**Kick-off: laser workstation for scribing solar cells**

Module makers who cut cells into strips want a compact machine that scribes the cells before they are snapped. Our big inline machines are too large and dear for them. We expect to build 60 a year and aim for a works cost of 28,000 euros.

**The work**
- Cells are 166 mm square and 0.2 mm thick, and they crack easily.
- Each gets two full-length grooves, at most 0.03 mm wide and a third of the cell deep, within 0.1 mm of their place from the cell's edges. A groove may lie anywhere on the cell.
- Output is 300 cells an hour. The machine loads itself and runs an hour between fills. An operator takes the finished cells off by hand.

**The place**
- It stands in the customer's laser room at 20 to 25 °C. Silicon dust must be drawn off where it arises and kept off the optics.
- The room's door has a two-channel contact that must stop the beam. IEC 60825-1 applies for class 4, and EN 60204-1 for the electrics.
- Ready to run, with screen and hoses, it may take 1.6 m of width and 1.25 m of depth. Electrics belong inside that space.
- Operators stand, so cells are handled between 750 and 1,000 mm above the floor.
- It weighs no more than 420 kg, because some customers' goods lifts take 500 kg with the truck.
- A pallet truck moves it: 540 mm over the forks, 85 mm high when lowered.

**Supplies**
- 230 V single phase on a 20 A circuit, with a mean draw of up to 2.5 kW.
- Compressed air at 5 bar, and dry purge gas.
- The customer's extractor, with hoses that fit 32 mm spigots.

Processes and suppliers are open. Please come back with a layout and a frank list of what still needs testing.

**Design reasoning**

**What 12 seconds a cell allows**

At 300 cells an hour, each cell has 12 s. At 300 mm/s a 166 mm groove takes 0.55 s. With two stations, moving the head from one to the other, 528 mm, takes 1.8 s. With about 1 s for finding the edges, the head needs some 4 s a cell. That leaves 8 s for more passes and for unloading, but only if loading goes on while the head works elsewhere.

A groove 0.03 wide and 0.07 deep removes 166 × 0.03 × 0.07 = 0.35 mm³. Vaporising silicon takes about 40 J/mm³, so 14 J. A 50 W pulsed fibre source delivers 28 J in one pass. One or two passes should do. At 50 W the source can be air-cooled, which saves a chiller's cost and floor space.

**A fixed bridge over two shuttles**

A travelling bridge would have to move its beam, 10 kg of steel, as well as the head. It would also tie both stations to one motion. I fix the bridge and let each station run front to back on its own axis. A stage weighs about 5 kg.

A scanner with a fixed head would be quicker. A 166 mm field needs a focal length of about 250 mm, though, and the ideal spot is then already 0.024 mm. I keep one lens of 150 mm and move it. With a 2x expander the beam is 14 mm across, so the ideal spot is 4 × 0.001064 × 150 / (π × 14) = 0.0145 mm. Without the expander it would be 0.029 mm, which leaves nothing for a real beam.

A cell never lies quite square. A rotary table under each chuck would cost two more axes. Instead a camera 72 mm behind the beam finds two edges, and X and Y together draw the slanted line.

**Loading without touching the groove's time**

Grippers on the head's carriage would stop the scribing, so they get a second, lower bridge behind the first. The magazine stands midway between the stations. Two grippers 280 mm apart share one axis: one lays a cell down while the other takes the next. Each takes its cell 8 mm off its own centre and lays it on the middle of the stage.

Suction cups pull hard on small spots of a 0.2 mm cell. Bernoulli grippers lift it on flowing air against three silicone pads. Raised, they carry it 5 mm above the magazine's posts.

A lift under the table raises the stack, and two air jets part the top cells. The stack can be 87 mm high, or 435 cells. With its plate it weighs about 6 kg, so 60 N against the actuator's 150 N. The lift's pad sinks 3 mm below the table's face, and the magazine pulls out 280 mm to the front for filling.

**Holding focus across 720 mm**

The ideal beam stays in focus within π × 0.0073² / 0.001064 = ±0.16 mm. This sets the bridge's stiffness.

I allow 10 kg for carriage and head. The beam is a steel bar, 85 × 16, on uprights 875 mm apart. Alone it would sag 100 × 875³ / (48 × 6.1e9) = 0.23 mm. The aluminium module body screwed on top brings EI to 1.9e10 N mm² and the sag to 0.07 mm.

The laser beam stands 142 mm ahead of the bridge's middle. If the whole mass hung there, twist would add 0.05 mm. With an aluminium bar, twist would be 0.12 mm and the total 0.21 mm, so the bar is steel.

The uprights are square tubes, 75 × 4, with welded shoes and caps. Each pair is milled to height at one setting. The shoes are reamed together with the table and pinned.

**One axis section, used four times**

X, both Y and the transfer share one aluminium extrusion, 80 wide and 40 high. Each machine uses 2.8 m, or about 170 m a year. That justifies a simple die and spares us milling channels from solid. Rail seats and ends are milled afterwards. End plates, brackets and sliders are the same on all four, which serves the cost aim.

A 400 W servo turns a 16 mm screw of 10 mm lead: 2π × 1.27 / 0.010 × 0.88 = 700 N. The outermost edge of a cell leaves a run-up of 9 mm, so full speed needs 0.3² / 0.018 = 5 m/s². For 10 kg that is 50 N. The long screw whirls at about 2,500 rpm, and 300 mm/s needs 1,800.

Two size 12 rails lie 30 mm apart. At rest the worst block on X sees 100 × 142 / 30 / 2 + 25 = 262 N, against a dynamic rating of 3.7 kN.

**Z with its motor behind**

A motor on top of the Z screw would sit 87 mm ahead of the X axis. I hang it behind the slide, 7 mm from that axis, and drive the 12 mm screw through a toothed belt. There its 1.3 kg adds next to nothing to the bridge's twist. The 200 W motor gives about 680 N. Its 1.3 N m brake holds the head when power drops; 100 N on a 5 mm lead asks only 0.08 N m.

**Table and cabinet**

The table is aluminium plate, 1,000 × 900 × 40, about 96 kg. Steel of that thickness would add about 185 kg and break the mass limit. Steel 20 mm thick would still be heavier, with 38 per cent of the stiffness. It lies on four pads with peeled shims, so the welded frame doesn't warp it.

The cabinet is welded from 50 × 3 tube, with laser-cut and folded skins, powder coated. At 60 a year no press tool pays. Source, computer and electrics stand inside, under the table.

A hinged door 840 mm wide would swing into the aisle. Front and rear doors therefore stand on two pins each, tilt 6 degrees and lift off. The notch for the truck is 558 wide, with 95 mm of height above the floor.

**Dust, fibre and moving leads**

A pipe beside the nozzle ends in a 45 degree elbow that points toward the groove. Its hose joins a smooth bent steel duct on the mast, open at both ends for a brush. Each station also has a fixed dust mouth. Purge gas enters below the window. Cable chains serve X, the transfer and both stages; the fibre loops overhead to the mast.

**Stopping the beam**

Stop button, key switch and door contact go to one safety relay. It drops two contactors in series, the drives' torque and the source's interlock, and closes again only on a reset button. A separate laser enable switch lets the axes be set up with the beam locked off.

**Building and reaching it**

The frame is welded and coated, then the electrics go in. The table follows with the lift, then Y modules, magazine, rear bridge, mast and front bridge. The Z frame with its slide is built aside, set on the X slider, and then gets its drive. Jack screws square each Y module to X by a test groove. Hold-down screws lie between rail and wall, within reach once the cover is off.

**Check against the brief**

- *Grooves anywhere on the cell:* met. X and Y reach at least 9 mm past every edge.
- *Width of 0.03 mm and depth:* to be tested. Sag and twist take up to 0.12 of the ±0.16 mm. The aluminium body on a steel beam also bows with temperature, by an estimated 0.03 mm per kelvin if no screw slips. Over the room's 5 K that makes 0.15 mm, too much on top of the sag. Focus must be reset as the room drifts, and the sensor or routine that tells Z how far isn't in the model yet.
- *Place within 0.1 mm:* to be tested. The rails' narrow spacing multiplies any play more than five times at the cell, 165 mm below them. Even 0.018 mm would use up the whole 0.1 mm, so the blocks must be ordered with preload, which the parts list doesn't name yet.
- *300 cells an hour:* to be tested. It depends on the passes and on unloading.
- *An hour between fills:* met, 435 cells against 300.
- *Cells kept whole:* to be tested with real cells, from the jets that part them to the last 2 mm, which they drop onto the chuck.
- *Handling height:* met, at 891 mm on the chucks and from 800 mm up in the magazine.
- *Floor space:* to be checked with the guard. Without it the machine takes about 1.37 × 1.11 m, screen and hoses included.
- *Mass:* to be checked with the guard. Without it the estimate is 375 kg: cabinet 138, table 96, electrics 35, the four axis modules 34, both bridges 34, and 38 for all the rest with cables and hoses.
- *Pallet truck:* met, with 9 mm at each side and 10 mm above.
- *Supply:* met. All units at their rating draw 17.2 A. The rated outputs of the motors and the 24 V supply and the inputs of source and computer add up to 2.49 kW, and the mean lies lower, since the axes need only a fraction of their rating.
- *Air, gas and extractor:* met. Each gripper cylinder lifts with 150 N at 5 bar, purge gas has its own inlet, and the spigots are 32 mm.
- *Dust:* to be tested. The fixed mouths hang 77 mm above the chucks, near the cell's outer edge, and catch only loose dust. Trial grooves must also show how much the elbow catches and whether the purge gas keeps the window clean.
- *Door contact:* met, with two channels.
- *Standards:* not met yet. The model still has no guard, so the machine is open, and when cells are taken off, hands come near a 50 W beam and axes that push with up to 2,100 N at peak. Before release it needs a guard that stops 1,064 nm light, with a door that holds axes and beam off while it is open. What this takes of the 12 s, the floor space and the 45 kg still free has to be worked out, and the safety assessment is still to be done.
- *Cost:* not costed. Parts and hours have to be priced against the 28,000 euros before release. The shared axis section, the air-cooled source, the missing rotary axes and the absence of press tools help to keep the cost down.

One more hazard is open until the guard is designed: at its lower end stop the fume elbow is only 6 mm above the chuck, and would crush a finger caught there. The guard must keep hands out of this gap whenever the head can move.

design.py (build123d, millimetres) builds the pieces and their assembly, and ends with product, the parts list, where each made piece names the folder of its shop programs. Its other words: bodies: what moves as one, the first standing still; joins: how the copies of a body hold; joints: a tree, each at 0 in the pose drawn; stops: copies that meet at the end of a range; loops: pins that close a linkage; couples: gears, screws, belts and cables; followers: pushed along until they touch; cables: drawn only; order: each copy with the way it comes from, and how far; show: about six seconds of the product at work; yearly: how many are made in a year; spec: the ratings, loads, sizes and flows of such a product; drives: what moves each axis; tools: tool points with their payload; tolerances: datums, sizes and fits that matter, by piece. Part 1 of 6:

FILE: design.py
"""Two-station gantry laser workstation that scribes solar cells.

A fixed bridge carries the laser head (X, Z) over two shuttle stages (Y). A second bridge carries
two Bernoulli grippers, which take cells from a central pull-out magazine to the stages. A camera
behind the head finds two edges of each cell, and X and Y lay the grooves by them.
"""

import math
from contextlib import contextmanager
from itertools import product as combinations_of

from build123d import *


# ---------------------------------------------------------------- sizes

# Metric screws (ISO 261, ISO 273, ISO 4762)
PITCH = {3: 0.5, 4: 0.7, 5: 0.8, 6: 1, 8: 1.25, 10: 1.5, 16: 2}
CORE = {3: 2.5, 4: 3.3, 5: 4.2, 6: 5, 8: 6.8, 10: 8.5, 16: 14}
CLEAR = {3: 3.4, 4: 4.5, 5: 5.5, 6: 6.6, 8: 9, 10: 11}
COUNTERBORE = {3: 6, 4: 8, 5: 10, 6: 11, 8: 15, 10: 20}
CAP_HEAD = {3: (5.5, 2.5), 4: (7, 3), 5: (8.5, 4), 6: (10, 5), 8: (13, 6), 10: (16, 8)}
BUTTON_KEY = {3: 2, 4: 2.5, 5: 3}
CLINCH = {4: (5.4, 7.9), 5: (6.4, 8.7)}
LEAD_IN, JOURNAL_PRESS, RING_FLOAT, RING_SLIP, SHIM = 0.5, 0.006, 0.5, 0.02, 0.3
DOWELS, DOWEL_SLIP, REAM_STOCK = {"Dowel": (4, 12), "Bridge dowel": (6, 20)}, 0.03, 0.2

# Cabinet
WIDTH, DEPTH, CABINET_Z, CABINET_H = 1000, 900, 80, 659
CABINET_TOP = CABINET_Z + CABINET_H
SKIN, SHEET, STRAP = 1.5, 2, 3
SKIN_RETURN, FORK_NOTCH_W = 40, 558
TUBE, TUBE_WALL = 50, 3  # welded frame
FRAME_X, FRAME_Y = WIDTH / 2 - SKIN - TUBE / 2, DEPTH / 2 - SKIN - TUBE / 2
FOOT_BAR_L, FOOT_BAR_W, FOOT_BAR_T, FOOT_BAR_OFFSET = 214, 46, 15, 73
FOOT_X, FOOT_D, FOOT_STEM_TOP = 461, 120, 115
PAD_L, PAD_W, PAD_T = 140, 170, 10
POST_Z, POST_TOP = CABINET_Z + FOOT_BAR_T, CABINET_TOP - PAD_T
LOW_RAIL_Z, MID_RAIL_Z, TOP_RAIL_Z = POST_Z + TUBE / 2, 572, POST_TOP - TUBE / 2
SILL_Z = POST_Z + TUBE
FLOOR_Z = SILL_Z + SHEET
DOOR_W, DOOR_H, DOOR_Z, DOOR_DEPTH, DOOR_GAP = 840, 386, 350, 20, 2
DOOR_PIN_X, DOOR_PIN_Y, DOOR_PIN_D, DOOR_TILT = 330, 13, 5, 6
DOOR_PIN_L, DOOR_COLLAR_D, DOOR_HOLE_D, DOOR_FUNNEL, DOOR_LIFT = 10, 12, 6.6, 1.5, 24
DOOR_PIN_H, DOOR_HEEL_Y = DOOR_Z - DOOR_H / 2 - SILL_Z, DOOR_PIN_Y - DOOR_COLLAR_D / 2
KEEPER_Z, KEEPER_W, KEEPER_H, KEEPER_RIM, HOOK_W, HOOK_PLAY, HOOK_NOSE = 490, 30, 44, 12, 10, 3, 12
DOOR_STOP_L, DOOR_STOP_H, CAM_REACH, TONGUE_PLAY = 700, 20, 38, 0.8
TONGUE_Y = DOOR_DEPTH + STRAP + TONGUE_PLAY
LATCH_X, LATCH_Z, LATCH_L, LATCH_H, LATCH_SCREW_X = 285, 144, 105, 32, 46
LATCH_CASE_L, LATCH_CASE_H, LATCH_SPINDLE_X = 76, 24, 22
DRAWER_X, DRAWER_Z, DRAWER_W, DRAWER_H = 199, 634, 428, 44
BEZEL_W, BEZEL_H, BEZEL_EDGE = 464, 78, 7
TRAY_W, TRAY_L, TRAY_H, DRAWER_TRAVEL = 400, 300, 38, 220
RUNNER_T, RUNNER_H, RUNNER_Y = 12.7, 27, (10, 310)
RUNNER_SCREW_Y, CRADLE_RAIL_Y = (50, 230), 290
PULL_L, PULL_H, PULL_SCREW_X = 92, 20, 32
BOX_X, BOX_W, BOX_Z, BOX_DEPTH, BOX_FRONT_H, BOX_BACK_H = -256.5, 314, 605, 60, 80, 100
BOX_SLOPE = math.degrees(math.atan2(BOX_BACK_H - BOX_FRONT_H, BOX_DEPTH))
EAR_W, EAR_SCREW, EAR_SCREW_Z = 20, 12.5, (15, 88)
CONTROLS = [("Stop button", -130, 22), ("Key switch", -79, 22), ("Mode switch", -39, 22), ("Red button", -1, 16),
            ("Green button", 33, 16), ("Steel button", 67, 16), ("Red button", 101, 16)]
USB_X, USB_W, USB_H = 138, 18, 9
FAN_Y, FAN_SIZE, FAN_PITCH, FAN_T, FILTER_T = (300, 640), 120, 105, 38, 10
FAN_Z = {-1: 220, 1: 460}  # in low at the left, beside the laser source, and out high at the right
INLET_X, ISOLATOR_X, EXTRACTOR_LEAD_X, AIR_INLET_X, GAS_INLET_X, INLET_Z = -390, -300, 270, 330, 390, 640  # rear face
GLAND_X = (INLET_X, EXTRACTOR_LEAD_X, AIR_INLET_X, GAS_INLET_X)
INTERLOCK_X = -100  # rear face
EARTH_STUD_D, FLOOR_EARTH, DOOR_EARTH, TABLE_EARTH = 5, (-380, 740), (12, -120), (-200, 770)
BACKPLATE_Y, BACKPLATE_W, BACKPLATE_H, BACKPLATE_FOOT = 560, 800, 448, 30
BACKPLATE_SCREW_X, BACKPLATE_BAR_T, BACKPLATE_BAR_H = (-380, 130, 380), 8, 30
DRIVE_X, DRIVE_Z = [-330 + 60 * i for i in range(5)], 450
DIN_X, DIN_Z, DIN_L = -215, 250, 360
# Units on the backplate: width, height, depth, and places (x, z)
UNITS = {"Servo drive": (45, 160, 140, [(x, DRIVE_Z) for x in DRIVE_X]),
         "Stepper driver": (34, 110, 76, [(-20, DRIVE_Z)]),
         "Power supply": (60, 125, 110, [(60, DRIVE_Z)]),
         "Mains filter": (55, 90, 45, [(20, DIN_Z)]),
         "Vacuum ejector": (20, 90, 70, [(100, DIN_Z), (128, DIN_Z)]),
         "Valve island": (110, 70, 55, [(200, DIN_Z)]),
         "Jet regulator": (35, 70, 50, [(282, DIN_Z)]),
         "Air regulator": (40, 110, 55, [(AIR_INLET_X, DIN_Z)])}
UNIT_EAR = 8
BOARD_X, BOARD_Z, BOARD_L, BOARD_W, BOARD_T, BOARD_EDGE, STANDOFF_L = 250, 450, 120, 80, 1.6, 5, 10
# Sockets on the board (x, y)
SENSOR_SOCKETS = [(-41 + 16.5 * i, -26) for i in range(5)]
BOARD_SOCKETS = {"supply": (-40, 26), "extractor": (-14, 26), "gas": (-3, 26), "valves": (14, 26), "reeds": (41, -26), "card": (0, -6)}
# Units on the floor: x, width, depth, height
FLOOR_UNITS = {"Laser source": (-200, 340, 400, 130), "Computer": (210, 300, 330, 150)}
FLOOR_UNIT_Y = 280

# Table
TABLE_T = 40
TABLE_SHIM_D, TABLE_SHIM_T = 60, 1
TABLE_Z = CABINET_TOP + TABLE_SHIM_T + TABLE_T
TABLE_SCREW_X, TABLE_SCREW_Y, TABLE_SCREW_SUNK = 423, 360, 11
WAY_D, RIB = 50, 0.6  # the fibre's isolator passes; rubber ribs are squeezed by RIB
MID_WAY, REAR_WAY, MOTOR_WAY = (410, 445), (418, 660), (170, 815)  # cable ways

# Ball screw modules; x along the travel from the idle end of the body, z up from its underside
MODULE_W, MODULE_H, MODULE_WALL, MODULE_FLOOR, RAIL_SEAT = 80, 40, 10, 9, 8
GROOVE_Z = (14, 24)
X_LENGTH, Y_LENGTH, U_LENGTH = 980, 660, 520
X_START, Y_START, U_START = -506, 44, -260
X_RANGE, Y_RANGE, U_RANGE, Z_RANGE = (-360, 360), (-80, 420), (-140, 160), (-28, 72)
HOLD_PITCH, HOLD_Y, HOLD_SUNK = 150, 25.5, 4.5  # between rail and wall, where a driver reaches them with only the cover off
COVER_W, COVER_Z, COVER_T, COVER_LIP = 57, 62, 2, 6
COVER_SCREW_Y = 18
IDLE_T, DRIVE_T, DRIVE_H, LEDGE = 14, 24, 76, 8
END_SCREW_Y, END_SCREW_Z, END_SCREW_GRIP = 34, (9, 30), 9.5
SCREW_Z, SCREW_D, SCREW_LEAD = 41, 16, 10
NUT_D, NUT_CIRCLE, NUT_BODY_L, NUT_FLANGE_T = 28, 38, 47, 10  # SFU1610
RAIL_Y, RAIL_W, RAIL_H, RAIL_PITCH, RAIL_SHORT = 15, 12, 8, 75, 4  # MGN12, every third hole is used and drawn
RAIL_SUNK = 4.5
BLOCK_X, BLOCK_L, BLOCK_W, BLOCK_H, BLOCK_PITCH = 26, 45.4, 27, 13, 20  # MGN12H
SLIDER_L, SLIDER_W, SLIDER_Z, SLIDER_TOP = 100, 58, RAIL_SEAT + BLOCK_H, 67
WING_SCREW_X, WING_SCREW_Y, WING_DOWEL_X, BLOCK_GRIP = 25, 35, 14, 3
BUFFER_Y, BUFFER_D, BUFFER_L, BUFFER_SPACER_L = 19, 8, 8, 80
BRACKET_L, SPIGOT_D, SPIGOT_ROOM, COUPLING_X, COUPLING_L = 56, 27.96, 4, 35, 35
BRACKET_FOOT_W, BRACKET_FOOT_T, BRACKET_SCREW = 79, 8, 35
MOTOR_W, MOTOR_PILOT, MOTOR_CIRCLE, MOTOR_FLANGE_T, MOTOR_SHAFT_D, MOTOR_SHAFT_L = 60, 50, 70, 7, 14, 30  # 60 mm servo flange
MOTOR_L, Z_MOTOR_L, MOTOR_PLUGS, PLUG_H = 110, 116, (55, 95), 9
HOOD_L, HOOD_SCREW_X, HOOD_SCREW_Z = 184, 15, (20, 55)
SENSOR_Z, SENSOR_PITCH, SENSOR_T, SENSOR_BEYOND = 32, 16, 8, 14
FLAG_Z, FLAG_PITCH, FLAG_L = 57, 8, 24

# Stages
STAGE_X, STAGE_Y = 264, 188
SADDLE_X, SADDLE_T, SADDLE_GRIP = (-100, 60), 12, 6.5
STAGE_W, STAGE_T, STAGE_SCREW = 236, 8, 22
CHUCK_W, CHUCK_T, PLENUM_W, PLENUM_FLOOR = 232, 12, 196, 4
CHUCK_PLATE_W, CHUCK_PLATE_T, CHUCK_SCREW, SUCTION_PITCH = 215, 12, 101, 25
STAGE_Z = TABLE_Z + SLIDER_TOP + SADDLE_T
WORK_Z = STAGE_Z + STAGE_T + CHUCK_T + CHUCK_PLATE_T
PORT_X, VACUUM_THREAD, VACUUM_TUBE_D, VACUUM_OUTLET, TABLE_PORT_Y = 88, 10, 8, (22, 0, 9), 415
JACK_OFFSET, JACK_Y, JACK_T, JACK_L, JACK_H, JACK_Z, JACK_SCREW_Y, JACK_BOLT_L = 57, (122, 640), 14, 36, 26, 19, 11, 35
DUCT_X, DUCT_Y, DUCT_L, DUCT_W, DUCT_H, DUCT_SCREW = 170, 580, 400, 25, 12, 170

# Bridges
BRIDGE_Y, BEAM_Z, REAR_BRIDGE_Y, REAR_BEAM_Z = 342, 1027, 547, 982
UPRIGHT_X, UPRIGHT_W, UPRIGHT_WALL = 437.5, 75, 4
SHOE_W, SHOE_L, SHOE_T, SHOE_OFFSET, SHOE_SCREW_X, SHOE_SCREW_Y = 90, 120, 11, 5, 29, 50
CAP_T, CAP_SCREW, FACING = 11, 22, 1  # shoe and cap lose FACING when the welded uprights are milled to height in pairs
BEAM_L, BEAM_W, BEAM_T, BEAM_SUNK = 960, 85, 16, 9
BEAM_HOLD_X = [HOLD_PITCH * (i - 2.5) for i in range(6)]
BEAM_SPARE_X = (-278, -256)  # two free threads in the front edge
CHAIN_TRAY_X, CHAIN_TRAY_L, CHAIN_TRAY_W, CHAIN_TRAY_Y, CHAIN_TRAY_Z = 40, 660, 65, 49, 91.5
TRAY_POST_X, TRAY_POST_W, TRAY_POST_SCREW, TRAY_SCREW_Y = 200, 24, 6, 100
CHAIN_Y, CHAIN_SCREW = 70, 7
# Cable chains: pitch, height, width, radius as laid, degrees between a link's stops, rise of the moving pin, place of the fixed pin, links, pin
X_CHAIN = dict(pitch=42, height=35, width=40, radius=68, swing=38, rise=136, fixed=316, links=22, pin=9)
U_CHAIN = dict(pitch=32, height=22, width=36, radius=50, swing=39, rise=156, fixed=60, links=15, pin=9)
Y_CHAIN = dict(pitch=25, height=18, width=30, radius=30, swing=54, rise=61, fixed=476, links=16, pin=5)
X_CHAIN_END, U_CHAIN_END, Y_CHAIN_END = -17, 45, STAGE_Y + STAGE_W / 2
Y_CHAIN_X = 99  # outward from the stage's middle
HANGER_X, HANGER_Y, HANGER_W, HANGER_T, HANGER_SCREW_X, HANGER_SCREW_Y = 350, -69, 60, 14, 15, -28
STAY_X, STAY_W, STAY_T, STAY_H, STAY_SCREW = 420, 20, 10, 168, 5
STUB_D, STUB_WALL, STUB_L, STUB_SEAT, HOSE_D, CUFF_L = 32, 2, 50, 12, 38, 21

# Z unit; x from the axis of the optics, y and z as in the product
HEAD_X, HEAD_Y, HEAD_Z = 4, 200, 1154
CARRIAGE_W, CARRIAGE_T = 86, 12
CARRIAGE_Z = BEAM_Z + BEAM_T + SLIDER_TOP
Z_BASE_Y, Z_BASE_T, Z_BASE_Z, Z_TOP_Z, Z_TOP_T = 286, 12, 1090, 1260, 17
Z_BACK_Y, Z_REAR_Y = Z_BASE_Y + Z_BASE_T, 372
Z_FOOT_Z, Z_FOOT_T, Z_FOOT_W, Z_FOOT_SCREW, Z_FOOT_DOWEL, Z_TOP_DOWEL = 1066, 12, 40, 6, 15, 34
CAMERA_W, CAMERA_H, CAMERA_Z, CAMERA_SCREW, CAMERA_EDGE = 29, 42, 1056, 10, 8
CHEEK_X, CHEEK_T, CHEEK_SCREW_Y, CHEEK_SCREW_Z = 37, 8, (322, 358), (1145, 1235)
Z_SCREW_Y, Z_SCREW_D, Z_LEAD, Z_MOTOR_Y, Z_MOTOR_SUNK = 255, 12, 5, 335, 9
Z_NUT_D, Z_NUT_CIRCLE, Z_NUT_BODY_L, Z_BUFFER_X = 24, 32, 30, 15.5  # SFU1205
Z_RAIL_X, Z_RAIL_L, Z_RAIL_PITCH, RAIL_EDGE, RAIL_PLAY = 27, 166, 50, MODULE_FLOOR - RAIL_SEAT, 0.4
Z_TOP_BUFFER_X, Z_TOP_BUFFER_SUNK, RETAINER_T, NUT_STRIP_T, NUT_STRIP_OUT = 26, 4, 5, 5, 35
Z_SLIDER_H, Z_SLIDER_Y, Z_DOWEL_X = 50, 238, 37
Z_TOP_SCREW_X, RETAINER_SCREW, BELT_COVER_H, BELT_COVER_SCREW_Y = 26, (15, 10), 48.5, (250, 340)
PULLEY_TEETH, BELT_PITCH, BELT_W, BELT_TAKE_UP, PULLEY_Z = 18, 5, 9, 2, 1285
PULLEY_D = PULLEY_TEETH * BELT_PITCH / math.pi - 1.14
CHAIN_BRACKET_W, CHAIN_BRACKET_SCREW = 30, 9
GAS_VALVE_Y, GAS_VALVE_Z, GAS_VALVE_SCREW = 318, 1215, 9

# Head
HEAD_PLATE_T, HEAD_PLATE_Z, PIPE_PLATE_Z = 10, 1090, 1078
CLAMP_W, CLAMP_H, CLAMP_DEPTH, CLAMP_SCREW_Z, CLAMP_SUNK, SLIT = 73, 56, 28, 19, 36, 2
ISOLATOR_D, ISOLATOR_Z, ISOLATOR_H = 38, 1124, 190
BARREL_D, BARREL_H, RING_D, RING_H = 45, 52, 62, 16
LENS_TUBE_D, LENS_TUBE_H, BEAM_BORE = 39, 51, 22
LENS_THREAD, LENS_PITCH, LENS_SPIGOT, LENS_D, LENS_T, LENS_SEAT = 32, 1, 8, 25.4, 4, 13.2  # M32 x 1 and 1 inch optics
NOZZLE_Z = ISOLATOR_Z - BARREL_H - 2 * LENS_TUBE_H
GAS_PORT_Z = 28
EXPANDER_L, FOCAL_LENGTH, WINDOW_SHIFT = 38, 150, 1.2
PIPE_X, PIPE_D, PIPE_WALL, PIPE_Z, PIPE_L = 82, 32, 2, 996, 459
PIPE_CLAMP_W, PIPE_CLAMP_H, PIPE_CLAMP_Z, PIPE_CLAMP_SCREW, PIPE_CLAMP_FRONT, PIPE_CLAMP_SUNK = 53, 20, (1095, 1172), 21.5, 21, 28
ELBOW_D, ELBOW_Z, ELBOW_LEG = 40, 976, 45

# Transfer and magazine
TRANSFER_X, GRIPPER_X, MAGAZINE_Y = -7, 140, 397
ARM_W, ARM_T, ARM_SCREW = 90, 12, (-30, 0, 30)
ARM_Z = REAR_BEAM_Z + BEAM_T + SLIDER_TOP
CROSSBAR_Y, CROSSBAR_T, CROSSBAR_Z, CROSSBAR_H = 431, 12, 972, 58
CYLINDER_W, CYLINDER_T, CYLINDER_H, CYLINDER_Z, CYLINDER_STROKE = 54, 21, 63, 968, 10  # TN16 x 10
CYLINDER_SCREW_X, CYLINDER_SCREW_Z, ROD_PITCH, ROD_PLATE_Z = 17, 48, 24, 956
GRIPPER_PLATE_W, GRIPPER_PLATE_L, GRIPPER_PLATE_T = 98, 72, 12
SPACER_D, SPACER_WALL, SPACER_H, SPACER_X, SPACER_Y = 8, 1.5, 16, 34, 22
DISC_D, DISC_H, DISC_BEVEL = 108, 24, 5
CELL_PAD_D, CELL_PAD_T, CELL_PAD_CIRCLE = 10, 2, 76
DISH_FLOOR_D, DISH_D, LAND_D, DISH_DEPTH, THROTTLE_H = 22, 34, 48, 1.5, 22
GAUGE_X, GAUGE_SCREW = -55, 8
MAGAZINE_W, MAGAZINE_T, MAGAZINE_TRAVEL, MAGAZINE_LEAD = 215, 12, 280, (4, 15)
HANDLE_X, HANDLE_Y, HANDLE_H, HANDLE_D = 40, -100, 36, 8
STOP_L, STOP_W, STOP_SCREW, MAGNET_D, MAGNET_T = 90, 16, 30, 8, 3
GUIDE_W, GUIDE_H, GUIDE_ALONG, GUIDE_OUT = 10, 106, 61, 88.5
GUIDE_SUNK, GUIDE_PLAY, GUIDE_LEAD = 3, 0.06, (2.5, 5)
CELL_W, CELL_T, STACK_T, LIFT_PLATE_Z, LIFT_PLATE_T, LIFT_PLATE_PLAY = 166, 0.2, 4, 813, 8, 0.5
LIFT_RANGE, LIFT_ROD_D, LIFT_PITCH, LIFT_W, LIFT_L, LIFT_WAY_D = (-36, 72), 12, 31, 42, 190, 64  # NEMA 17
LIFT_PAD_D, LIFT_PAD_T, LIFT_FLANGE_W, LIFT_FLANGE_T, LIFT_FLANGE_SCREW = 56, 8, 90, 8, 36
KNIFE_X, KNIFE_T, KNIFE_L, KNIFE_FOOT_H, KNIFE_W, KNIFE_H, KNIFE_SCREW, KNIFE_JET_Z = 114, 12, 205, 20, 50, 112, 80, 107
STACK_SENSOR_Y, JET_RISE = 15, 8

# Mast and monitor
MAST_X, MAST_Y, MAST_TOP, MAST_W, MAST_WALL, MAST_TIP_X = 485, 453, 1369, 30, 2, 16
BRACE_RUN, FUME_DUCT_X, FUME_DUCT_TOP = 161, 60, 1440
FUME_DUCT_BEND, FUME_DUCT_Y, FUME_DUCT_Z, FUME_DUCT_END = 64, 720, (1290, 1025), 530
MAST_FOOT_W, MAST_FOOT_L, MAST_FOOT_T, MAST_FOOT_SCREW = 60, 66, 10, (20, 24)
HOSE_BRACKET_X, HOSE_BRACKET_Y, HOSE_BRACKET_Z, HOSE_BRACKET_OUT = 450, 560, 590, 36
POLE_X, POLE_Y, POLE_D, POLE_WALL, POLE_Z, POLE_L = 516, 75, 25, 2.5, 705, 405
POLE_CLAMP_W, POLE_CLAMP_H, POLE_CLAMP_Y, POLE_PINCH_X, POLE_PINCH_Z = 42, 46, (-25, 72), 19, (8, 38)
POLE_MOUNT_Y, POLE_MOUNT_PITCH, POLE_FLANGE_T, NUT_PLATE_T, NUT_PLATE_H = (24, 62), 24, 12, 8, 37
MONITOR_W, MONITOR_H, MONITOR_T, MONITOR_Z, MONITOR_BEZEL = 470, 280, 45, 1071, 14
MONITOR_TURN, MONITOR_SWIVEL, MONITOR_REACH, MONITOR_NECK, VESA = -23, -3, 136, 22, 100
MONITOR_WAY = (170, 640)
FIBRE_D, FIBRE_BEND, FIBRE_AT_PIPE, FIBRE_AT_MAST = 10, 100, 26, 21
TIE_W, TIE_T, MAST_TIE_X, PIPE_TIE_Z = 4.8, 1.2, (162, 270), PIPE_Z + PIPE_L - 16

# ---------------------------------------------------------------- features

UP, DOWN, LEFT, RIGHT = Vector(0, 0, 1), Vector(0, 0, -1), Vector(-1, 0, 0), Vector(1, 0, 0)
FRONT, BACK = Vector(0, -1, 0), Vector(0, 1, 0)
CUT = Mode.SUBTRACT
ON_BASE = (Align.CENTER, Align.CENTER, Align.MIN)


def pm(half, middle=0):
    return (middle - half, middle + half)


def grid(xs=0, ys=0, zs=0):
    """Every point that the given x, y and z values make."""
    return [Vector(*p) for p in combinations_of(*(v if isinstance(v, (tuple, list)) else [v] for v in (xs, ys, zs)))]


def facing(point, way):
    return Plane(Vector(point), z_dir=way).location


def block(xs, ys, zs, mode=Mode.ADD):
    with Locations(tuple(sum(span) / 2 for span in (xs, ys, zs))):
        Box(*(abs(b - a) for a, b in (xs, ys, zs)), mode=mode)


def rod(d, points, way, length, mode=Mode.ADD):
    with Locations(*[facing(p, way) for p in points]):
        Cylinder(d / 2, length, align=ON_BASE, mode=mode)


def drill(d, points, way, depth):
    rod(d, points, way, depth, CUT)


def tap(m, points, way, depth):
    """Blind threads, drilled three pitches deeper."""
    drill(m, points, way, depth)
    drill(CORE[m], points, way, depth + 3 * PITCH[m])


def counterbore(m, points, way, depth, sunk):
    drill(CLEAR[m], points, way, depth)
    drill(COUNTERBORE[m], points, way, sunk)


def seat(d, point, way, depth):
    """A bore that fits, with its lead-in."""
    drill(d, [point], way, depth)
    with Locations(facing(point, way)):
        Cone(d / 2 + LEAD_IN, d / 2, LEAD_IN, align=ON_BASE, mode=CUT)


def dowel_holes(points, way, slip=None, dowel="Dowel"):
    """Reamed to grip half of the dowel, or to slip over it for the given depth."""
    d, length = DOWELS[dowel]
    for point in points:
        seat(d + (DOWEL_SLIP if slip else 0), point, way, slip or length / 2 + 0.5)
    drill(d - REAM_STOCK, points, way, length / 2 + 1.5)


def outline(corners):
    """A face through corners (u, v) or (u, v, radius)."""
    face = Face(Wire.make_polygon([c[:2] for c in corners]))
    for u, v, radius in (c for c in corners if len(c) > 2):
        face = face.fillet_2d(radius, [face.vertices().sort_by_distance((u, v, 0))[0]])
    return face


def both_sides(half):
    """The corners of an outline that is symmetric about u = 0."""
    return half + [(-c[0], *c[1:]) for c in reversed(half)]


def folded(path, t):
    """The section of a sheet that lies to the left of path, bent at a radius of one thickness."""
    points = [Vector(*p) for p in path]
    ways = [(b - a).normalized() for a, b in zip(points, points[1:])]
    near, far = [], []
    for p, before, after in zip(points, ways[:1] + ways, ways + ways[-1:]):
        q = p + UP.cross(before + after) * (t / (1 + before.dot(after)))
        turn = before.cross(after).Z
        radii = ((), ()) if abs(turn) < 1e-9 else ((2 * t,), (t,)) if turn > 0 else ((t,), (2 * t,))
        near.append((p.X, p.Y, *radii[0]))
        far.append((q.X, q.Y, *radii[1]))
    return outline(near + far[::-1])


def prism(face, axis, span, mode=Mode.ADD):
    """Extrudes a face along x (drawn in y, z), y (drawn in x, z) or z."""
    plane, way = {"x": (Plane.YZ, RIGHT), "y": (Plane.XZ, BACK), "z": (Plane.XY, UP)}[axis]
    extrude(Pos(way * span[0]) * (plane * face), span[1] - span[0], dir=way, mode=mode)


def rounded(us, vs, radius):
    return outline([(us[0], vs[0], radius), (us[1], vs[0], radius), (us[1], vs[1], radius), (us[0], vs[1], radius)])


def octagon(size, corner):
    h = size / 2
    return outline(both_sides([(h - corner, -h), (h, corner - h), (h, h - corner), (h - corner, h)]))


def turned(profile, mode=Mode.ADD):
    """Revolves corners (diameter, z) about z."""
    revolve(Plane.XZ * outline([(d / 2, z) for d, z in profile]), Axis.Z, mode=mode)


def sleeve(outside, inside, zs):
    turned([(inside, zs[0]), (outside, zs[0]), (outside, zs[1]), (inside, zs[1])])


def square_tube(size, wall, axis, span):
    prism(rounded(pm(size / 2), pm(size / 2), 2 * wall), axis, span)
    prism(rounded(pm(size / 2 - wall), pm(size / 2 - wall), wall), axis, span, CUT)


def hexagon(across_flats, zs, mode=Mode.ADD):
    r = across_flats / math.sqrt(3)
    prism(outline([(r * math.cos(k * math.pi / 3), r * math.sin(k * math.pi / 3)) for k in range(6)]), "z", zs, mode)


def row(length, pitch):
    """Places at pitch about the middle of a length."""
    count = int((length - 15) // pitch) + 1
    return [(i - (count - 1) / 2) * pitch for i in range(count)]


# Half pitches of four holes that lie on a circle
MOTOR_SCREW, NUT_SCREW, Z_NUT_SCREW = (circle / math.sqrt(8) for circle in (MOTOR_CIRCLE, NUT_CIRCLE, Z_NUT_CIRCLE))

# ---------------------------------------------------------------- list of pieces

ALU, EXTRUDED, STEEL, SHEET_STEEL = "aluminium 6061-T6", "aluminium 6063-T6", "mild steel S235", "steel DC01"
ALU_SHEET, GALVANISED, ACETAL = "aluminium 5052-H32", "galvanised steel DX51D", "acetal (POM)"
WHITE, SILVER, BLACK, BLUE, ZINC = "#e4e4e0 paint", "#cfcfcb anodised", "#1c1c1e anodised", "#1590d8 anodised", "zinc steel"
CHAMPAGNE, BLACK_PLASTIC, GREY_PLASTIC = "#c9bda6 anodised", "#18181a plastic", "#8a8c90 plastic"
PIECES = {}


def listed(entry):
    def note(function):
        key = function.__name__.removeprefix("make_")
        PIECES[key.replace("_", " ").capitalize()] = entry if "bought" in entry else {"folder": key, **entry}
        return function
    return note


def made(material, finish, **words):
    return listed({"material": material, "finish": finish, **words})


def bought(name, finish=None, **words):
    return listed({"bought": name, **({"finish": finish} if finish else {}), **words})


def threads(m, points, way, depth, male=False, pitch=None):
    return [{"male": male, "d": m, "pitch": pitch or PITCH[m], "from": tuple(p), "to": tuple(p + way * depth)} for p in points]


# ---------------------------------------------------------------- standard parts


def make_screw(m, length):
    head, key = CAP_HEAD[m]
    tip = min(0.12 * m, 0.6)
    with BuildPart() as part:
        turned([(0, -length), (m - 2 * tip, -length), (m, tip - length), (m, 0), (head, 0), (head, 0.9 * m), (head - 0.18 * m, m), (0, m)])
        hexagon(key, (0.45 * m, m), CUT)
    return part.part


def make_button_screw(m, length):
    with BuildPart() as part:
        turned([(0, -length), (0.76 * m, -length), (m, 0.12 * m - length), (m, 0), (1.9 * m, 0), (1.9 * m, 0.08 * m),
                (1.72 * m, 0.22 * m), (0.85 * m, 0.55 * m), (0, 0.55 * m)])
        hexagon(BUTTON_KEY[m], (0.2 * m, m), CUT)
    return part.part


def ring(outside, inside, height):
    with BuildPart() as part:
        sleeve(outside, inside, (0, height))
    return part.part


def nut(m, across_flats, height):
    with BuildPart() as part:
        hexagon(across_flats, (0, height))
        drill(m, grid(), UP, height)
    return part.part


def dowel_pin(d, length):
    with BuildPart() as part:
        Cylinder(d / 2, length, align=ON_BASE)
        chamfer(part.edges().filter_by(GeomType.CIRCLE), 0.3)
    return part.part


@bought("ISO2338 {}x{}".format(*DOWELS["Dowel"]))
def make_dowel():
    return dowel_pin(*DOWELS["Dowel"])


@bought("ISO2338 {}x{}".format(*DOWELS["Bridge dowel"]))
def make_bridge_dowel():
    return dowel_pin(*DOWELS["Bridge dowel"])


def make_clinch_nut(m):
    shank, body = CLINCH[m]
    with BuildPart() as part:
        turned([(m, -0.9), (shank, -0.9), (shank, 0), (body, 0), (body, 2), (m, 2)])
    return part.part


@bought("push-in elbow fitting M5", "#2f7fc8 plastic", grams=4, threads=threads(5, grid(), DOWN, 4, male=True))
def make_air_elbow():
    with BuildPart() as part:
        rod(5, grid(), DOWN, 4)
        rod(9, grid(), UP, 13)
        rod(9, grid(0, 0, 8), RIGHT, 14)
        drill(2, grid(0, 0, -4), UP, 12)
        drill(4, grid(14, 0, 8), LEFT, 16)
    return part.part


@bought("push-in elbow fitting M10 for tube 8, with seal", "#2f7fc8 plastic", grams=12, threads=threads(VACUUM_THREAD, grid(), DOWN, 7, male=True))
def make_vacuum_elbow():
    reach, _, z = VACUUM_OUTLET
    with BuildPart() as part:
        rod(VACUUM_THREAD, grid(), DOWN, 7)
        rod(15, grid(), UP, z + 8)
        rod(14, grid(0, 0, z), RIGHT, reach)
        drill(6, grid(0, 0, -7), UP, z + 7)
        drill(VACUUM_TUBE_D, [VACUUM_OUTLET], LEFT, reach + 3.5)
    return part.part


# ---------------------------------------------------------------- frame

RAIL_SPAN, SIDE_RAIL_SPAN = pm(FRAME_X - TUBE / 2), pm(FRAME_Y - TUBE / 2)
BOX_SCREW_X = pm(BOX_W / 2 + EAR_SCREW, BOX_X)
POLE_SCREWS = grid(TUBE / 2, [POLE_Y + y - DEPTH / 2 for y in POLE_MOUNT_Y], pm(POLE_MOUNT_PITCH / 2))


@made(STEEL, WHITE)
def make_frame_post():
    with BuildPart() as part:
        square_tube(TUBE, TUBE_WALL, "z", (0, POST_TOP - POST_Z))
    return part.part


@made(STEEL, WHITE)
def make_cross_member():
    with BuildPart() as part:
        square_tube(TUBE, TUBE_WALL, "x", RAIL_SPAN)
        drill(4.5, grid(0, 0, -TUBE / 2), UP, TUBE_WALL)  # vent
    return part.part


@made(STEEL, WHITE)
def make_sill():
    with BuildPart() as part:
        square_tube(TUBE, TUBE_WALL, "x", RAIL_SPAN)
        holes = grid(pm(DOOR_PIN_X), DOOR_PIN_Y - SKIN - TUBE / 2, TUBE / 2)
        drill(DOOR_HOLE_D, holes, DOWN, TUBE_WALL + 1)
        with Locations(*[facing(p, DOWN) for p in holes]):  # countersunk, to gather the door's pins
            Cone(DOOR_HOLE_D / 2 + DOOR_FUNNEL, DOOR_HOLE_D / 2, DOOR_FUNNEL, align=ON_BASE, mode=CUT)
    return part.part


@made(STEEL, WHITE)
def make_lintel():
    with BuildPart() as part:
        square_tube(TUBE, TUBE_WALL, "x", RAIL_SPAN)
        drill(11, grid(BOX_SCREW_X, -TUBE / 2, BOX_Z + EAR_SCREW_Z[1] - TOP_RAIL_Z), BACK, TUBE_WALL)  # room for the skin's nuts
    return part.part


@made(STEEL, WHITE)
def make_backplate_member():
    with BuildPart() as part:
        block(RAIL_SPAN, pm(BACKPLATE_BAR_T / 2), pm(BACKPLATE_BAR_H / 2))
        drill(5, grid(BACKPLATE_SCREW_X, BACKPLATE_BAR_T / 2), FRONT, BACKPLATE_BAR_T)
    return part.part


@made(STEEL, WHITE)
def make_side_member():
    with BuildPart() as part:
        square_tube(TUBE, TUBE_WALL, "y", SIDE_RAIL_SPAN)
        drill(4.5, grid(0, 0, -TUBE / 2), UP, TUBE_WALL)  # vent
    return part.part


@made(STEEL, WHITE)
def make_pole_member():
    with BuildPart() as part:
        square_tube(TUBE, TUBE_WALL, "y", SIDE_RAIL_SPAN)
        drill(CLEAR[6] + 0.4, POLE_SCREWS, LEFT, TUBE_WALL)
    return part.part


@made(STEEL, WHITE)
def make_pole_nut_plate():
    wall = TUBE / 2 - TUBE_WALL
    with BuildPart() as part:
        block((wall - NUT_PLATE_T, wall), (SIDE_RAIL_SPAN[0] + 5, POLE_SCREWS[-1].Y + 12), pm(NUT_PLATE_H / 2))
        drill(6, POLE_SCREWS, LEFT, TUBE / 2)
    return part.part


@made(STEEL, WHITE, threads=threads(16, grid(FOOT_BAR_OFFSET), UP, FOOT_BAR_T))
def make_foot_bar():
    with BuildPart() as part:
        with BuildSketch():
            RectangleRounded(FOOT_BAR_L, FOOT_BAR_W, 4)
        extrude(amount=FOOT_BAR_T)
        drill(16, grid(FOOT_BAR_OFFSET), UP, FOOT_BAR_T)
    return part.part


@made(STEEL, WHITE)
def make_table_pad():
    with BuildPart() as part:
        with BuildSketch():
            RectangleRounded(PAD_L, PAD_W, 6)
        extrude(amount=PAD_T)
        drill(10, grid(), UP, PAD_T)
    return part.part


@bought("levelling foot 120 with rubber pad, M16 stem", ZINC, grams=900, threads=threads(16, grid(0, 0, FOOT_STEM_TOP), DOWN, 70, male=True))
def make_levelling_foot():
    with BuildPart() as part:
        turned([(0, 0), (FOOT_D, 0), (FOOT_D, 7), (FOOT_D - 6, 8), (FOOT_D - 6, 15), (FOOT_D - 14, 18), (30, 28), (16, 28),
                (16, FOOT_STEM_TOP), (0, FOOT_STEM_TOP)])
        hexagon(19, (32, 42))
        drill(9, grid(pm(46)), UP, 25)
    return part.part


@bought("ISO4035 M16")
def make_foot_nut():
    return nut(16, 24, 8)


# ---------------------------------------------------------------- skins, doors, drawer

BEZEL_SCREWS = grid((BEZEL_EDGE - BEZEL_W / 2, 0, BEZEL_W / 2 - BEZEL_EDGE), 0, pm(BEZEL_H / 2 - BEZEL_EDGE))
SKIN_NUTS = [p + Vector(DRAWER_X, 0, DRAWER_Z) for p in BEZEL_SCREWS] + grid(BOX_SCREW_X, 0, [BOX_Z + z for z in EAR_SCREW_Z])
BOX_WAY_Z = BOX_Z + 22
FLOOR_SCREWS = {name: grid(pm(w / 2 + 10, x), pm(d / 2 - 30, FLOOR_UNIT_Y)) for name, (x, w, d, h) in FLOOR_UNITS.items()}
BACKPLATE_FOOT_SCREWS = grid(BACKPLATE_SCREW_X, BACKPLATE_Y - BACKPLATE_FOOT + 12)
FLOOR_NUTS = sum(FLOOR_SCREWS.values(), BACKPLATE_FOOT_SCREWS)


def box_way(wider=0):
    """The way for the buttons' leads"""
    return rounded(pm(BOX_W / 2 - 10 + wider, BOX_X), pm(14 + wider, BOX_WAY_Z), 8 + wider)


def end_skin():
    """A skin that wraps round two posts, with the door's opening and a notch for a pallet truck."""
    w = WIDTH / 2
    prism(folded([(-w, SKIN_RETURN), (-w, 0), (w, 0), (w, SKIN_RETURN)], SKIN), "z", (CABINET_Z, CABINET_TOP))
    prism(rounded(pm(DOOR_W / 2 + DOOR_GAP), pm(DOOR_H / 2 + DOOR_GAP, DOOR_Z), 2), "y", (0, SKIN), CUT)
    block(pm(FORK_NOTCH_W / 2), (0, SKIN), (CABINET_Z, POST_Z), CUT)


@made(SHEET_STEEL, WHITE)
def make_front_skin():
    with BuildPart() as part:
        end_skin()
        prism(rounded(pm(DRAWER_W / 2 + DOOR_GAP, DRAWER_X), pm(DRAWER_H / 2 + DOOR_GAP, DRAWER_Z), 2), "y", (0, SKIN), CUT)
        drill(CLINCH[4][0], SKIN_NUTS, BACK, SKIN)
        prism(box_way(), "y", (0, SKIN), CUT)
    return part.part


@bought("edge grommet strip for 1.5 sheet", "black rubber", grams=12, material="rubber")
def make_edge_grommet():  # a cut length, drawn as a closed ring
    with BuildPart() as part:
        prism(box_way(), "y", (0, SKIN))
        for lip in ((-1, 0), (SKIN, SKIN + 1)):
            prism(box_way(1.5), "y", lip)
        prism(box_way(-2), "y", (-1, SKIN + 1), CUT)
    return part.part


@made(SHEET_STEEL, WHITE)
def make_rear_skin():
    with BuildPart() as part:
        end_skin()
        drill(22.4, grid(-ISOLATOR_X, 0, INLET_Z), BACK, SKIN)
        drill(16.4, grid([-x for x in (*GLAND_X, INTERLOCK_X)], 0, INLET_Z), BACK, SKIN)
    return part.part


def side_skin(side):
    """A flat side with the grilles of two fans"""
    block((0, SKIN), (SKIN_RETURN, DEPTH - SKIN_RETURN), (CABINET_Z, CABINET_TOP))
    with BuildSketch() as grille:
        for v in range(-50, 51, 10):
            with Locations(*grid(FAN_Y, FAN_Z[side] + v)):
                SlotOverall(round(2 * math.sqrt(57 ** 2 - v ** 2)), 6)
    prism(grille.sketch, "x", (0, SKIN), CUT)
    for y in FAN_Y:
        drill(CLEAR[4], grid(0, pm(FAN_PITCH / 2, y), pm(FAN_PITCH / 2, FAN_Z[side])), RIGHT, SKIN)


@made(SHEET_STEEL, WHITE)
def make_left_skin():
    with BuildPart() as part:
        side_skin(-1)
    return part.part


@made(SHEET_STEEL, WHITE)
def make_right_skin():
    with BuildPart() as part:
        side_skin(1)
        drill(CLEAR[8], grid(0, [POLE_Y + y for y in POLE_MOUNT_Y], pm(POLE_MOUNT_PITCH / 2, TOP_RAIL_Z)), RIGHT, SKIN)
        drill(16.4, grid(0, *MONITOR_WAY), RIGHT, SKIN)
    return part.part


@made(SHEET_STEEL, WHITE)
def make_cabinet_floor():
    with BuildPart() as part:
        prism(rounded(pm(FRAME_X - TUBE / 2 - 1), pm(FRAME_Y - 5), 5), "z", (0, SHEET))
        drill(CLINCH[5][0], [p + FRONT * DEPTH / 2 for p in FLOOR_NUTS], UP, SHEET)
        drill(EARTH_STUD_D, [Vector(*FLOOR_EARTH) + FRONT * DEPTH / 2], UP, SHEET)
    return part.part


@made(SHEET_STEEL, WHITE)
def make_door():
    w, h, corner = DOOR_W / 2, DOOR_H / 2, 2 * SKIN + 0.5
    with BuildPart() as part:
        prism(folded([(-w, DOOR_DEPTH), (-w, 0), (w, 0), (w, DOOR_DEPTH)], SKIN), "z", pm(h - corner))
        prism(folded([(DOOR_DEPTH, h), (0, h), (0, -h), (DOOR_DEPTH, -h)], SKIN), "x", pm(w - corner))
        for x in pm(LATCH_X):
            block(pm(LATCH_CASE_L / 2 + 0.4, x), (0, SKIN), pm(LATCH_CASE_H / 2 + 0.4, LATCH_Z), CUT)
            drill(CLEAR[4], grid(pm(LATCH_SCREW_X, x), 0, LATCH_Z), BACK, SKIN)
        drill(DOOR_PIN_D + 0.3, grid(pm(DOOR_PIN_X), DOOR_PIN_Y, -h), UP, SKIN)
        drill(EARTH_STUD_D, grid(-w, *DOOR_EARTH), RIGHT, SKIN)
    return part.part


@made(STEEL, WHITE)
def make_door_pin():
    with BuildPart() as part:
        turned([(0, -DOOR_PIN_L), (1, -DOOR_PIN_L), (DOOR_PIN_D, -DOOR_PIN_L / 2), (DOOR_PIN_D, 0), (DOOR_COLLAR_D, 0), (DOOR_COLLAR_D, DOOR_PIN_H),
                (DOOR_PIN_D, DOOR_PIN_H), (DOOR_PIN_D, DOOR_PIN_H + 2), (DOOR_PIN_D - 1, DOOR_PIN_H + 2.5), (0, DOOR_PIN_H + 2.5)])
    return part.part


@made(STEEL, WHITE)
def make_door_stop():  # with a window for the door's hook
    sill, lug = KEEPER_Z - MID_RAIL_Z + TUBE / 2, KEEPER_W / 2 + KEEPER_RIM
    with BuildPart() as part:
        prism(outline(both_sides([(lug, sill - KEEPER_RIM, 5), (lug, -DOOR_STOP_H, 5), (DOOR_STOP_L / 2, -DOOR_STOP_H), (DOOR_STOP_L / 2, 0)])), "y", (0, STRAP))
        prism(rounded(pm(KEEPER_W / 2), (sill, sill + KEEPER_H), 3), "y", (0, STRAP), CUT)
    return part.part


@made(STEEL, WHITE)
def make_door_hook():  # its nose meets the door stop at DOOR_TILT, and comes free when the door is lifted
    tilt, top = math.radians(DOOR_TILT), HOOK_PLAY + HOOK_W
    nose = DOOR_HEEL_Y + (DOOR_DEPTH + STRAP - DOOR_HEEL_Y) * math.cos(tilt) + (KEEPER_Z - SILL_Z) * math.sin(tilt)
    with BuildPart() as part:
        prism(outline([(SKIN, -HOOK_NOSE), (SKIN + HOOK_W, -HOOK_NOSE, 2), (SKIN + HOOK_W, HOOK_PLAY, 3), (nose, HOOK_PLAY, 2), (nose, -HOOK_NOSE, 1),
                       (nose + HOOK_W / 2, -HOOK_NOSE, 1), (nose + HOOK_W, top, 3), (SKIN, top)]), "x", pm(STRAP / 2))
    return part.part


LATCH, SPINDLE_END = "flush quarter-turn latch with lock and pull lever, 105 x 32", TONGUE_Y + STRAP - 0.2


@bought(LATCH, "chrome", grams=120, threads=threads(4, grid(pm(LATCH_SCREW_X)), FRONT, 5.2))
def make_latch():
    with BuildPart() as part:
        prism(rounded(pm(LATCH_L / 2), pm(LATCH_H / 2), 2), "y", (-6, 0))
        prism(rounded(pm(42), pm(10), 3), "y", (-6, -4), CUT)
        prism(rounded((-40, 34), pm(8), 6), "y", (-7, -4))
        block(pm(LATCH_CASE_L / 2), (0, DOOR_DEPTH - 4), pm(LATCH_CASE_H / 2))
        drill(12.1, grid(LATCH_SPINDLE_X, -7), BACK, DOOR_DEPTH + 7)
        drill(4, grid(pm(LATCH_SCREW_X)), FRONT, 5.2)
    return part.part


@bought(LATCH, "chrome", grams=30, threads=threads(5, grid(0, SPINDLE_END), FRONT, 10))
def make_latch_barrel():
    with BuildPart() as part:
        rod(14, grid(0, -7.1), FRONT, 1.5)
        rod(12, grid(0, -7.1), BACK, TONGUE_Y + 7.1)
        rod(16, grid(0, TONGUE_Y), FRONT, TONGUE_Y - DOOR_DEPTH + 3.9)
        block(pm(4), (TONGUE_Y, SPINDLE_END), pm(4))
        block(pm(0.8), (-9, -6), pm(4), CUT)
        drill(5, grid(0, SPINDLE_END), FRONT, 10)
    return part.part


@bought("large washer ISO 7093, 5.3 x 15 x 1.2", ZINC, grams=1.5)
def make_tongue_washer():
    return ring(15, 5.3, 1.2)


@made(STEEL, ZINC)
def make_latch_tongue():
    with BuildPart() as part:
        prism(rounded(pm(10), (-10, CAM_REACH + 4), 5), "y", (0, STRAP))
        block(pm(4.15), (0, STRAP), pm(4.15), CUT)
    return part.part


@made(SHEET_STEEL, WHITE)
def make_drawer_bezel():
    with BuildPart() as part:
        with BuildSketch(Plane.XZ):
            RectangleRounded(BEZEL_W, BEZEL_H, 4)
            RectangleRounded(DRAWER_W + 2 * DOOR_GAP, DRAWER_H + 2 * DOOR_GAP, 2, mode=CUT)
        extrude(amount=SHEET)
        drill(CLEAR[4], BEZEL_SCREWS, FRONT, SHEET)
    return part.part


@made(SHEET_STEEL, WHITE)
def make_drawer_front():
    with BuildPart() as part:
        with BuildSketch(Plane.XZ):
            RectangleRounded(DRAWER_W, DRAWER_H, 2)
        extrude(amount=SHEET)
        drill(CLEAR[4], grid(pm(PULL_SCREW_X)), FRONT, SHEET)
    return part.part


@made(SHEET_STEEL, WHITE)
def make_drawer_tray():
    w, h, corner = TRAY_W / 2, TRAY_H / 2, 2 * SKIN + 0.5
    with BuildPart() as part:
        prism(folded([(-w, h), (-w, -h), (w, -h), (w, h)], SKIN), "y", (corner, TRAY_L - corner))
        prism(folded([(0, h), (0, -h), (TRAY_L, -h), (TRAY_L, h)], SKIN), "x", pm(w - corner))
        drill(CLEAR[4], grid(pm(PULL_SCREW_X)), BACK, SKIN)
        drill(CLEAR[4], grid(-w, RUNNER_SCREW_Y), RIGHT, TRAY_W)
    return part.part


@made(SHEET_STEEL, WHITE)
def make_drawer_cradle():
    w, low = TRAY_W / 2 + RUNNER_T + SHEET, MID_RAIL_Z + TUBE / 2 - DRAWER_Z
    with BuildPart() as part:
        prism(folded([(-w, TRAY_H / 2), (-w, low), (w, low), (w, TRAY_H / 2)], SHEET), "y", RUNNER_Y)
        drill(CLEAR[4], grid(-w, RUNNER_SCREW_Y[1]) + grid(-w, RUNNER_SCREW_Y[0] + 40), RIGHT, 2 * w)
    return part.part


RUNNER, RUNNER_MIDDLE = "drawer slide 27 x 300", sum(RUNNER_Y) / 2
CRADLE_SCREW_Y = (RUNNER_SCREW_Y[0] + 40, RUNNER_SCREW_Y[1])


@bought(RUNNER, ZINC, grams=130, threads=threads(4, grid(RUNNER_T, CRADLE_SCREW_Y), LEFT, 4.5))
def make_runner_channel():
    with BuildPart() as part:
        block((2, RUNNER_T), RUNNER_Y, pm(RUNNER_H / 2))
        block((2, 4), RUNNER_Y, pm(6.1), CUT)
        block((3.9, 7.1), RUNNER_Y, pm(10.1), CUT)
        block((7, 8.2), RUNNER_Y, pm(3), CUT)
        block((7, 10), (RUNNER_Y[1] - 20 - DRAWER_TRAVEL, RUNNER_Y[1] - 10), (4, 9), CUT)
        drill(4, grid(RUNNER_T, CRADLE_SCREW_Y), LEFT, 4.5)
    return part.part


@bought(RUNNER, ZINC, grams=90, threads=threads(4, grid(0, RUNNER_SCREW_Y), RIGHT, 7))
def make_runner_bar():
    with BuildPart() as part:
        block((0, 4), RUNNER_Y, pm(6))
        block((4, 7), RUNNER_Y, pm(10))
        block((7, 9.5), (RUNNER_Y[1] - 20, RUNNER_Y[1] - 10), (4.5, 8.5))
        drill(4, grid(0, RUNNER_SCREW_Y), RIGHT, 7)
    return part.part


@bought("bow pull on a plate, 92 x 20", "chrome", grams=60, threads=threads(4, grid(pm(PULL_SCREW_X)), FRONT, 6))
def make_drawer_pull():
    with BuildPart() as part:
        prism(rounded(pm(PULL_L / 2), pm(PULL_H / 2), 2), "y", (-2, 0))
        prism(outline([(-37, -1), (-37, -22, 18), (37, -22, 18), (37, -1), (27, -1), (27, -17, 12), (-27, -17, 12), (-27, -1)]), "z", pm(5))
        drill(4, grid(pm(PULL_SCREW_X)), FRONT, 6)
    return part.part


@bought("cordless keyboard with touch pad", BLACK_PLASTIC, grams=400)
def make_keyboard():
    with BuildPart() as part:
        prism(rounded(pm(178), pm(68), 8), "z", (0, 14))
        with Locations((-45, 0, 15)), GridLocations(19, 20, 13, 5):
            Box(16, 16, 4)
        block((90, 168), pm(40), (13, 14), CUT)
    return part.part


# ---------------------------------------------------------------- button box

PANEL = Pos(0, -BOX_DEPTH / 2, (BOX_FRONT_H + BOX_BACK_H) / 2) * Rot(BOX_SLOPE, 0, 0)
SWITCH_L = 36


@made(SHEET_STEEL, WHITE)
def make_button_box():
    short = 1
    with BuildPart() as part:
        prism(folded([(-short, BOX_BACK_H - short * math.tan(math.radians(BOX_SLOPE))), (-BOX_DEPTH, BOX_FRONT_H), (-BOX_DEPTH, 0), (-short, 0)], SKIN),
              "x", pm(BOX_W / 2))
        with BuildSketch(Plane(PANEL)):
            for _, x, d in CONTROLS:
                with Locations((x, 0)):
                    Circle(d / 2 + 0.2)  # IEC 60947-5-1 holes
            with Locations((USB_X, 0)):
                Rectangle(USB_W + 0.4, USB_H + 0.4)
        extrude(amount=-SKIN, mode=CUT)
    return part.part


def box_cheek():
    prism(folded([(EAR_W, 0), (0, 0), (0, -BOX_DEPTH)], SKIN), "z", (0, BOX_BACK_H - 2))
    prism(outline([(0, BOX_BACK_H), (-BOX_DEPTH, BOX_BACK_H), (-BOX_DEPTH, BOX_FRONT_H)]), "x", (0, SKIN), CUT)
    drill(CLEAR[5], grid(EAR_SCREW, 0, EAR_SCREW_Z), FRONT, SKIN)


@made(SHEET_STEEL, WHITE)
def make_right_box_cheek():
    with BuildPart() as part:
        box_cheek()
    return part.part

@made(SHEET_STEEL, WHITE)
def make_left_box_cheek():
    with BuildPart() as part:
        box_cheek()
        mirror(about=Plane.YZ, mode=Mode.REPLACE)
    return part.part


def panel_thread(d):
    return threads(d, grid(), DOWN, SWITCH_L, male=True, pitch=1)


def panel_part(d, front):
    """A threaded barrel behind the panel, and the profile that stands before it."""
    turned([(0, -SWITCH_L), (d, -SWITCH_L), (d, 0), *front])


@bought("emergency stop button 22 mm, 40 mushroom, two NC contacts", "#c0201c plastic", grams=60, threads=panel_thread(22))
def make_stop_button():
    with BuildPart() as part:
        panel_part(22, [(29, 0), (29, 9), (22, 9), (22, 16), (40, 17), (40, 25), (32, 29), (16, 31), (0, 31)])
    return part.part


@bought("guard collar for a 22 mm stop button", "#e6d21e plastic", grams=15)
def make_stop_guard():
    with BuildPart() as part:
        turned([(22.4, 0), (52, 0), (57, 34), (52, 34), (47, 2), (22.4, 2)])
        prism(outline(both_sides([(17, 11, 8), (26, 36)])), "y", pm(30), CUT)
    return part.part


@bought("key switch 22 mm", "chrome", grams=55, threads=panel_thread(22))
def make_key_switch():
    with BuildPart() as part:
        panel_part(22, [(29, 0), (28, 8), (20, 9), (20, 16), (0, 16)])
        block(pm(1.2), pm(4), (16, 24))
        rod(24, grid(-2.5, 0, 34), RIGHT, 5)
    return part.part


@bought("lit push switch 22 mm with shroud, laser enable", "#2c3a40 plastic", grams=45, threads=panel_thread(22))
def make_mode_switch():
    with BuildPart() as part:
        panel_part(22, [(36, 0), (35, 10), (30, 11), (30, 15), (24, 15), (24, 11), (0, 12)])
    return part.part


def push_button():
    with BuildPart() as part:
        panel_part(16, [(20, 0), (19, 3), (15, 3), (14, 6), (0, 6.5)])
    return part.part


@bought("push button 16 mm, red", "#a01c28 plastic", grams=15, threads=panel_thread(16))
def make_red_button():
    return push_button()


@bought("push button 16 mm, green", "#1c9058 plastic", grams=15, threads=panel_thread(16))
def make_green_button():
    return push_button()


@bought("push button 16 mm, stainless, reset", "stainless steel", grams=20, threads=panel_thread(16))
def make_steel_button():
    return push_button()


@bought("snap-in USB panel socket", GREY_PLASTIC, grams=8, material="PA6")
def make_usb_socket():
    with BuildPart() as part:
        block(pm(USB_W / 2 + 2), pm(USB_H / 2 + 2), (0, 1.5))
        prism(outline(both_sides([(USB_W / 2, -20), (USB_W / 2, -8), (USB_W / 2 + 0.6, -SKIN - 0.1), (USB_W / 2, -SKIN - 0.1), (USB_W / 2, 0)])), "y", pm(USB_H / 2))
        block(pm(6.2), pm(2.5), (-9, 1.5), CUT)
        for x in pm(USB_W / 2 - 1.4):
            block(pm(0.5, x), pm(USB_H / 2), (-16, 0), CUT)
    return part.part


@bought("panel nut M22 x 1", ZINC, grams=6, threads=threads(22, grid(), UP, 4, pitch=1))
def make_large_panel_nut():
    return nut(22, 26, 4)


@bought("panel nut M16 x 1", ZINC, grams=2.6, threads=threads(16, grid(), UP, 3, pitch=1))
def make_small_panel_nut():
    return nut(16, 19, 3)


# ---------------------------------------------------------------- electrics


@bought("mains isolator switch 230 V 25 A, 22 mm mounting", "#c0201c plastic", grams=120, threads=panel_thread(22))
def make_isolator_switch():
    with BuildPart() as part:
        panel_part(22, [(48, 0), (48, 8), (0, 8)])
        block(pm(5), pm(22), (8, 28))
    return part.part


@bought("panel socket M16, four poles, for the remote interlock of the room's door", BLACK_PLASTIC, grams=20, threads=panel_thread(16))
def make_interlock_socket():
    with BuildPart() as part:
        panel_part(16, [(20, 0), (20, 3), (16, 3), (16, 10), (12, 10), (12, 2), (0, 2)])
        block((5, 7), pm(1), (2, 10))
    return part.part


@bought("GLAND M16", BLACK_PLASTIC)
def make_gland():
    with BuildPart() as part:
        turned([(0, -8), (16, -8), (16, 0), (15.2, 0), (15.2, 5.5), (21.2, 5.5), (21.2, 19), (15.2, 25), (0, 25)])
        hexagon(19, (0, 3.5))
        drill(10.2, grid(0, 0, 25), DOWN, 33)
    return part.part


@bought("gland lock nut M16 x 1.5", BLACK_PLASTIC, grams=2, threads=threads(16, grid(), UP, 5, pitch=1.5))
def make_gland_nut():
    return nut(16, 22, 5)


def ribs(d, zs):
    return [c for z in zs for c in ((d - RIB, z - 2), (d + RIB, z), (d - RIB, z + 0.5))]


def grommet(way, side):
    """Its membrane is pierced only where a cable passes, and closes round it."""
    centre = Vector(side * way[0], way[1])
    passing = [(cable["d"], Vector(*a[1][:2]) - centre) for cable in CABLES for a, b in zip(cable["through"], cable["through"][1:])
               if (a[1][2] < TABLE_Z) != (b[1][2] < TABLE_Z)]
    with BuildPart() as part:
        turned([(0, 0), (WAY_D - 5, 0), (WAY_D - 5, -15), *ribs(WAY_D, (-13, -9, -5)), (WAY_D, -3), (WAY_D, 0), (WAY_D + 6, 0), (WAY_D + 4, 2), (0, 2)])
        for d, point in passing:
            if point.length < WAY_D / 2:
                drill(d, [point], UP, 2)
    return part.part


GROMMET = bought("ribbed cable grommet 50 with a closed membrane, slit for plugs, IP54", "black rubber", grams=18, material="rubber")


@GROMMET
def make_head_grommet():
    return grommet(MID_WAY, 1)


@GROMMET
def make_gripper_grommet():
    return grommet(MID_WAY, -1)


@GROMMET
def make_fibre_grommet():
    return grommet(REAR_WAY, 1)


@GROMMET
def make_left_stage_grommet():
    return grommet(MOTOR_WAY, -1)


@GROMMET
def make_right_stage_grommet():
    return grommet(MOTOR_WAY, 1)


@bought(f"STUD M{EARTH_STUD_D}x12")
def make_earth_stud():
    with BuildPart() as part:
        turned([(0, 0), (EARTH_STUD_D, 0), (EARTH_STUD_D, 11.4), (EARTH_STUD_D - 1.2, 12), (0, 12)])
    return part.part


LUG_T, LUG_END = 1, Vector(18, 0, 3)


@bought("toothed ring terminal M5 for an earth wire of 4 mm2", ZINC, grams=2)
def make_earth_lug():
    with BuildPart() as part:
        rod(10, grid(), UP, LUG_T)
        block((0, 12), pm(2), (0, LUG_T))
        rod(5.5, [LUG_END], LEFT, 8)
        drill(5.3, grid(), UP, LUG_T)
    return part.part


@bought("ISO7040 M5")
def make_earth_nut():
    with BuildPart() as part:
        hexagon(8, (0, 4.7))
        turned([(0, 4.7), (7.5, 4.7), (6.4, 6.2), (0, 6.2)])
        drill(5, grid(), UP, 6.2)
    return part.part
